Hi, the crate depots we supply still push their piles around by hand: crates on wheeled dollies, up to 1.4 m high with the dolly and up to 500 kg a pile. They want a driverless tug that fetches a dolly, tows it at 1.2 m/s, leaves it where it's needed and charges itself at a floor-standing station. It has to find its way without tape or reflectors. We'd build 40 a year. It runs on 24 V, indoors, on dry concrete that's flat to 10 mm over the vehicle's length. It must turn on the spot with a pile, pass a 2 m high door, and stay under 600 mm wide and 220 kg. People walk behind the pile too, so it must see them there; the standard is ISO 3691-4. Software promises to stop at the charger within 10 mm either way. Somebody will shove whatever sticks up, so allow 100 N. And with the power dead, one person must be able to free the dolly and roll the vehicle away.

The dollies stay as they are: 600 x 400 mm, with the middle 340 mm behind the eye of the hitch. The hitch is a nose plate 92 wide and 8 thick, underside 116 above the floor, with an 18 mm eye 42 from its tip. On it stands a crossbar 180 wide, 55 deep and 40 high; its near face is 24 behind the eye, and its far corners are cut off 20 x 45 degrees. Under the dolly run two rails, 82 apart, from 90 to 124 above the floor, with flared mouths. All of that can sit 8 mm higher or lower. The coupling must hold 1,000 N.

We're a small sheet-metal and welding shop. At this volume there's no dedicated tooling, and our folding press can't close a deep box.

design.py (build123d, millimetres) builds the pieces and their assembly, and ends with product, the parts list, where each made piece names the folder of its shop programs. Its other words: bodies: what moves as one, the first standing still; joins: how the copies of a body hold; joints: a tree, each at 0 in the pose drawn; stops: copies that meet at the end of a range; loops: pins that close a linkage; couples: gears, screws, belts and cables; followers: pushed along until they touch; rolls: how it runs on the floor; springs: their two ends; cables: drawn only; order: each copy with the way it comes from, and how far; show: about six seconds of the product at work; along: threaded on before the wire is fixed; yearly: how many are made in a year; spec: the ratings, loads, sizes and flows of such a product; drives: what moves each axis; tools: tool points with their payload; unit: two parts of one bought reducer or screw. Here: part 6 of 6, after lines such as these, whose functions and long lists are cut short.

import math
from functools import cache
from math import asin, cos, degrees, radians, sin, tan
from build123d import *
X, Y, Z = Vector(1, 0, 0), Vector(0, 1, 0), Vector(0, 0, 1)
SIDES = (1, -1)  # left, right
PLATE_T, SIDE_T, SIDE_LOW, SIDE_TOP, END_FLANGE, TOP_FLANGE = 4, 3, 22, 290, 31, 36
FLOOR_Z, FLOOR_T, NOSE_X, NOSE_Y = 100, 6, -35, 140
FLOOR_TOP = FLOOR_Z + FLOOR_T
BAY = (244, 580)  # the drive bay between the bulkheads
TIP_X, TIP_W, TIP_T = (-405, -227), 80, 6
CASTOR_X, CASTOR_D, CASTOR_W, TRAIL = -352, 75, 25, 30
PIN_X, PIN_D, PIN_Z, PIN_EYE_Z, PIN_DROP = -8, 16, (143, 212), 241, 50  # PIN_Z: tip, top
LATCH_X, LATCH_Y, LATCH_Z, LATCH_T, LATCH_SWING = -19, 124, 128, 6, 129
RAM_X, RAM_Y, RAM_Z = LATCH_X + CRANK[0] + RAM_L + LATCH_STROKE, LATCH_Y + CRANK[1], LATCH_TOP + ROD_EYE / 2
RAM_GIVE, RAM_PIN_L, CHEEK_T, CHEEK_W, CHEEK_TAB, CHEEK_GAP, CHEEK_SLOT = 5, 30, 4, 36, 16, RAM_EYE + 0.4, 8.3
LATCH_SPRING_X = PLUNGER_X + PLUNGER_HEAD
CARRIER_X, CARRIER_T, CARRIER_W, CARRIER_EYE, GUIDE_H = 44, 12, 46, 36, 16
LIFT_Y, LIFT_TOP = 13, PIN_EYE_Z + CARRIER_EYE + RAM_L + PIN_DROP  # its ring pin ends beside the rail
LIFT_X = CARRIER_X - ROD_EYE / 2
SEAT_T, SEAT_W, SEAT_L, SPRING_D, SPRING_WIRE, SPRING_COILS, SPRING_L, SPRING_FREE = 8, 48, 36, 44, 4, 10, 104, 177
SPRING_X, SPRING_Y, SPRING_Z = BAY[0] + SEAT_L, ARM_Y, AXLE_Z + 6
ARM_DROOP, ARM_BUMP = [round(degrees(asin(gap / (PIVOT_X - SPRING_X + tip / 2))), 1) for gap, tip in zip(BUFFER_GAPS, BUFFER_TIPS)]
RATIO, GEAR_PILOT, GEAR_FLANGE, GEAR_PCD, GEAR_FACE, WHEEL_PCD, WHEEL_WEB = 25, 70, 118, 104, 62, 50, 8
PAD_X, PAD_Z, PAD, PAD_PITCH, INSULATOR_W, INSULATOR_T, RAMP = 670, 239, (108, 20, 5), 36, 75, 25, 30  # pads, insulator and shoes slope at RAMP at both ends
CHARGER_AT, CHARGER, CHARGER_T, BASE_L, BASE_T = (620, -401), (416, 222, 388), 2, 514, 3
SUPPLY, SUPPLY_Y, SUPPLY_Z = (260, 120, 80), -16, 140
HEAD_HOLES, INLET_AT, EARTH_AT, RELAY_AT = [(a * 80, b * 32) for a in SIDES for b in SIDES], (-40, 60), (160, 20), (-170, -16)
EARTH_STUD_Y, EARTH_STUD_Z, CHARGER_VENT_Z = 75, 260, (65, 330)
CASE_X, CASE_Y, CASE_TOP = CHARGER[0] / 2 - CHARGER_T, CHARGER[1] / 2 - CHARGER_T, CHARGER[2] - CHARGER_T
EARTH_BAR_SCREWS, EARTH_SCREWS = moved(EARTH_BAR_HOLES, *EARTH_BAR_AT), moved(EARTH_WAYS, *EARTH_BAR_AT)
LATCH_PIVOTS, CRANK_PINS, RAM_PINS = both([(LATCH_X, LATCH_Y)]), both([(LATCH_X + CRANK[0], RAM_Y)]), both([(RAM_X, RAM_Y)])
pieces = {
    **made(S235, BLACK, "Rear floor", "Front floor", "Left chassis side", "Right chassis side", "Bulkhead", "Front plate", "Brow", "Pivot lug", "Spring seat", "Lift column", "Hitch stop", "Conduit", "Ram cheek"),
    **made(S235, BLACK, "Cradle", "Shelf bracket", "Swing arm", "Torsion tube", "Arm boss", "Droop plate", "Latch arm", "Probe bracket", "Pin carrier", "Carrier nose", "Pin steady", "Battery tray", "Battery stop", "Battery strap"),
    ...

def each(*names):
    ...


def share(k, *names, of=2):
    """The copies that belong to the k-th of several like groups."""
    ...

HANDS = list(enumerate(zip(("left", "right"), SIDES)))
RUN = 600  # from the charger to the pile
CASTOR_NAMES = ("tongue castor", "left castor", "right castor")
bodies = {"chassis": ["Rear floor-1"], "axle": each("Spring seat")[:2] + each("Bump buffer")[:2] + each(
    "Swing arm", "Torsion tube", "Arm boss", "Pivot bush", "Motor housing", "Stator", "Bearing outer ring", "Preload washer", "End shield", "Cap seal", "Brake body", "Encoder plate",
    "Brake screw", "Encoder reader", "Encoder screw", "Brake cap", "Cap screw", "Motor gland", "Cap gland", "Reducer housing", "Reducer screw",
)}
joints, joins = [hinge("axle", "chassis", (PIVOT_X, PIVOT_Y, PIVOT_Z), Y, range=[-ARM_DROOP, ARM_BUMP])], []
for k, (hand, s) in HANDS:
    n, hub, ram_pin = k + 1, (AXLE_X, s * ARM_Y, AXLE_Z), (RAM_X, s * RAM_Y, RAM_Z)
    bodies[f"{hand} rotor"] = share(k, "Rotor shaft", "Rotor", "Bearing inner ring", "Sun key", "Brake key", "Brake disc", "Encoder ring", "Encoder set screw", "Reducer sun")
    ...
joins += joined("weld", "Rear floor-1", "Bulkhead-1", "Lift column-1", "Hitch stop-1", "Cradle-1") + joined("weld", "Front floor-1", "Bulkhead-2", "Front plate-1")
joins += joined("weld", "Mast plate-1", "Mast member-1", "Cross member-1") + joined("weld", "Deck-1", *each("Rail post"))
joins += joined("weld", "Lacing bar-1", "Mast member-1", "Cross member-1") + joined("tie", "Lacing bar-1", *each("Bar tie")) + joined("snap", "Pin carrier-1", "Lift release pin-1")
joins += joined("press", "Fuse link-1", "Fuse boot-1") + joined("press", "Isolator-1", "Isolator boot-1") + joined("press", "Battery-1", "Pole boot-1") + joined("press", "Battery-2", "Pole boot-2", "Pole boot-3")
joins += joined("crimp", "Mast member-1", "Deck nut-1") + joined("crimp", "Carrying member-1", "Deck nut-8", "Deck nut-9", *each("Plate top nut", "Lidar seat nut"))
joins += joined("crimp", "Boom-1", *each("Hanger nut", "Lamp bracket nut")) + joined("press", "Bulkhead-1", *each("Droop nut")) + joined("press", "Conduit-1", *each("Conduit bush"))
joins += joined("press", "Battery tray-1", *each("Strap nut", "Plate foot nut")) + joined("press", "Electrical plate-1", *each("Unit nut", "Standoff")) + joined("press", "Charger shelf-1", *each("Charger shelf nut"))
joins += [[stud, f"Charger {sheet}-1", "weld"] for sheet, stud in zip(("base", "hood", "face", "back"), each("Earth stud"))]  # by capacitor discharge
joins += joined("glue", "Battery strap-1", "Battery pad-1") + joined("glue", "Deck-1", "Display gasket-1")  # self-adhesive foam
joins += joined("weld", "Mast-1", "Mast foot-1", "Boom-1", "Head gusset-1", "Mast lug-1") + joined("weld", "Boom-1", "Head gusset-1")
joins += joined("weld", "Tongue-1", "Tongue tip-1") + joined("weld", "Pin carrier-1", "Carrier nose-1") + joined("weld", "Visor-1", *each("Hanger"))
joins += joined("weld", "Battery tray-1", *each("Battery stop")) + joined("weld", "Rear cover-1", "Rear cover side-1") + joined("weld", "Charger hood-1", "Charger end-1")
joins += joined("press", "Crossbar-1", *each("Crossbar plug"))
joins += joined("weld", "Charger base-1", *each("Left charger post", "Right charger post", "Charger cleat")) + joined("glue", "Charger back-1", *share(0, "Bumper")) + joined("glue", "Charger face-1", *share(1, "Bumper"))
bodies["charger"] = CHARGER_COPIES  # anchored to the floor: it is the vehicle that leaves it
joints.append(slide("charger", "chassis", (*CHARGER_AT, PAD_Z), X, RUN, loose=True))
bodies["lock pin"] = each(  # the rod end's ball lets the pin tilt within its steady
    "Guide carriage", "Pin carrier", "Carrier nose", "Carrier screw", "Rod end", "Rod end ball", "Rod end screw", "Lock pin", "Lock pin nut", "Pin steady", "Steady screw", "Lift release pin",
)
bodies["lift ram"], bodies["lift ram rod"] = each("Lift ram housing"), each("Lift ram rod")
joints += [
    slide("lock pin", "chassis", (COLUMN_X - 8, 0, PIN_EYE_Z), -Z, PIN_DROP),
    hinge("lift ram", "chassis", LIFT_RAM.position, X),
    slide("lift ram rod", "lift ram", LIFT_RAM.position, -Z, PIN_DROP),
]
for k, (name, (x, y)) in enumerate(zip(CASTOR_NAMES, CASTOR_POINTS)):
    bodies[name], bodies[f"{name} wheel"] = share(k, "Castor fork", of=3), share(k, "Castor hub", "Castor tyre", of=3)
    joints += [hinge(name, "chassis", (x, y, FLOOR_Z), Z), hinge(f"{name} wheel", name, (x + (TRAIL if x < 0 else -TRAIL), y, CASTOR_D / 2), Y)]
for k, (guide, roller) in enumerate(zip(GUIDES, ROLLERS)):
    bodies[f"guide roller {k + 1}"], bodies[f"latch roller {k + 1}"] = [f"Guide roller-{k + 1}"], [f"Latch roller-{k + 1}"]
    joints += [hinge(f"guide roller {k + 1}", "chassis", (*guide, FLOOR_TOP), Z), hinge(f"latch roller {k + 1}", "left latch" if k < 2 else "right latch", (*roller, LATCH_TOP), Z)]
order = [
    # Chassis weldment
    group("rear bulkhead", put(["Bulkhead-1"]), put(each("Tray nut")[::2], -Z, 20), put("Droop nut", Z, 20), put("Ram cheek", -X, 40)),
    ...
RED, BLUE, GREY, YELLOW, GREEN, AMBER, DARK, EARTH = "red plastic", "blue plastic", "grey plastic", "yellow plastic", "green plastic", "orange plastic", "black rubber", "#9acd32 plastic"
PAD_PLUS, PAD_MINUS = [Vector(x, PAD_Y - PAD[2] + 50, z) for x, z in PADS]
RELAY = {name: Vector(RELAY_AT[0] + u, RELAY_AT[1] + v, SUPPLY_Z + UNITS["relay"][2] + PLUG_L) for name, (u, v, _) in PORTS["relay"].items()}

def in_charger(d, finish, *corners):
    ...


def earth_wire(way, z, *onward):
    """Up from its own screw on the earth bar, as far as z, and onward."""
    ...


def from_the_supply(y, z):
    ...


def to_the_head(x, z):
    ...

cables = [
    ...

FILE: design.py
    in_charger(6.5, DARK, (CHARGER[0] / 2 + 30, *INLET_AT), (EARTH_AT[0], *INLET_AT), (EARTH_AT[0], INLET_AT[0], SUPPLY_Z + 40), (SUPPLY[0] / 2, INLET_AT[0], SUPPLY_Z + 40)),
    earth_wire(0, EARTH_STUD_Z, (EARTH_AT[0], -EARTH_STUD_Y, EARTH_STUD_Z), (EARTH_AT[0], 12 - CASE_Y, EARTH_STUD_Z)),
    earth_wire(1, SUPPLY_Z + 35, (EARTH_AT[0], INLET_AT[0], SUPPLY_Z + 35), (EARTH_AT[0], *INLET_AT), (CHARGER[0] / 2, *INLET_AT)),  # the mains lead's own core
    earth_wire(2, SUPPLY_Z + 40, (SUPPLY[0] / 2, EARTH_SCREWS[2][1], SUPPLY_Z + 40)),
    earth_wire(3, EARTH_STUD_Z + 40, (*EARTH_AT, CASE_TOP - 40), (*EARTH_AT, CASE_TOP - 12)),
    earth_wire(4, EARTH_STUD_Z, (EARTH_AT[0], EARTH_STUD_Y, EARTH_STUD_Z), (EARTH_AT[0], CASE_Y - 12, EARTH_STUD_Z)),
    earth_wire(5, SUPPLY_Z + 40, (EARTH_AT[0], EARTH_STUD_Y, SUPPLY_Z + 40), (EARTH_AT[0], EARTH_STUD_Y, BASE_T + 12)),
    in_charger(6, RED, *from_the_supply(RELAY["in"].Y, RELAY["in"].Z + 24), RELAY["in"]),
    in_charger(6, RED, RELAY["out"], (RELAY["out"].X, RELAY["out"].Y, PAD_PLUS.Z), *to_the_head(RELAY["out"].X, PAD_PLUS.Z)),
    in_charger(6, BLUE, *from_the_supply(25, RELAY["in"].Z + 24), *to_the_head(RELAY["in"].X, PAD_MINUS.Z)),
    in_charger(2.5, BLUE, (-SUPPLY[0] / 2, -50, RELAY["minus"].Z + 14), (RELAY["minus"].X, -50, RELAY["minus"].Z + 14), RELAY["minus"] + Z * 14, RELAY["minus"]),
    in_charger(3.5, GREY, RELAY["sensor"], (RELAY["sensor"].X, RELAY["sensor"].Y, PAD_Z), *to_the_head(-150, PAD_Z)),
]

product = {
    "name": "Pile-stacking automated guided vehicle",
    "yearly": 40,
    "pieces": pieces,
    "bodies": bodies,
    "joins": joins,
    "joints": joints,
    "stops": [
        *[{"joint": "axle", "at": ARM_BUMP, "between": each("Bump buffer")[k::2]} for k, _ in HANDS],
        *[{"joint": "axle", "at": -ARM_DROOP, "between": [f"Spring seat-{k + 1}", f"Droop buffer-{k + 1}"]} for k, _ in HANDS],
        *[{"joint": f"{hand} plunger", "at": at, "between": [f"{name}-{k + 1}", "Bulkhead-1"]} for k, (hand, _) in HANDS for at, name in ((0, "Plunger washer"), (RAM_GIVE, "Ram plunger"))],
    ],
    "followers": [{"joint": f"{hand} plunger", "between": [f"Plunger washer-{k + 1}", "Bulkhead-1"], "toward": -1} for k, (hand, _) in HANDS],
    "loops": [
        *[{"between": [f"{hand} ram rod", f"{hand} latch"], "at": [*CRANK_PINS[k], RAM_Z], "axis": [0, 0, 1]} for k, (hand, _) in HANDS],
        {"between": ["lift ram rod", "lock pin"], "at": [LIFT_X, LIFT_Y, PIN_EYE_Z + CARRIER_EYE], "axis": [1, 0, 0]},
    ],
    "couples": [{"follows": f"{hand} rotor", "drive": f"{hand} wheel", "ratio": RATIO, "between": share(k, "Reducer sun", "Reducer output"), "unit": True} for k, (hand, _) in HANDS],
    "springs": [
        *[{"copy": f"Spring-{k + 1}", "from": ["axle", [SPRING_X, s * SPRING_Y, SPRING_Z]], "to": ["chassis", [SPRING_X, s * SPRING_Y, SPRING_Z + SPRING_L]]} for k, s in enumerate(SIDES)],
        *[{"copy": f"Latch spring-{k + 1}", "from": [f"{hand} plunger", [LATCH_SPRING_X, s * RAM_Y, RAM_Z]], "to": ["chassis", [BAY[0] - PLATE_T, s * RAM_Y, RAM_Z]]} for k, (hand, s) in HANDS],
    ],
    "drives": [  # the rams have no brake but a self-locking screw
        *[{"joint": f"{hand} wheel", "by": share(k, "Stator", "Rotor"), "rated": 33, "peak": 80, "speed": 690, "brake": True} for k, (hand, _) in HANDS],  # 1.4 N m x 25 x 0.94; 1.2 m/s, and 0.3 backward
        *[{"joint": f"{hand} latch", "by": share(k, "Ram housing", "Ram rod"), "rated": 8.4, "peak": 10, "speed": 46, "brake": True} for k, (hand, _) in HANDS],  # 700 N on the crank's shortest lever, 12
        {"joint": "lock pin", "by": each("Lift ram housing", "Lift ram rod"), "rated": 500, "peak": 600, "speed": 25, "brake": True},
    ],
    "tools": [{"on": "Rear floor-1", "at": [PIN_X, 0, FLOOR_TOP], "payload_kg": 500}],  # towed, not carried: the dolly's own wheels bear the pile
    "rolls": {"along": [1, 0, 0], "wheels": [*[[f"{hand} wheel", f"Wheel tyre-{k + 1}"] for k, (hand, _) in HANDS], *[[f"{name} wheel", f"Castor tyre-{k + 1}"] for k, name in enumerate(CASTOR_NAMES)]]},
    "cables": cables,
    "order": order,
    "show": [
        {"light": True, "seconds": 0.2},
        {"move": {"roll": -RUN, "charger": RUN}, "seconds": 1.2},
        {"move": {"left latch": LATCH_SWING, "right latch": LATCH_SWING}, "seconds": 3},
        {"move": {"lock pin": PIN_DROP}, "seconds": 2},
        {"move": {"roll": 0, "charger": 0}, "seconds": 1.2},
    ],
    "spec": {
        "grams": 180000,
        "volts": 24,
        "loads": [
            {"on": "Rear floor-1", "newtons": 1000, "way": [-1, 0, 0], "at": [PIN_X - PIN_D / 2, 0, FLOOR_Z + FLOOR_T / 2]},  # the coupling's rating, which the dropped pin passes to its hole
            {"on": "Lock pin-1", "newtons": 325, "way": [-1, 0, 0], "at": [PIN_X, 0, PIN_Z[0] + 10]},  # the whole train's pull, on the pin before its tip is home
            {"on": "Tongue tip-1", "newtons": 325, "way": [0, 1, 0], "at": [CASTOR_X, -TIP_W / 2, FLOOR_Z + TIP_T / 2]},  # the dolly's rail, as the wheels swing the pile with all their grip
        ],
    },
}
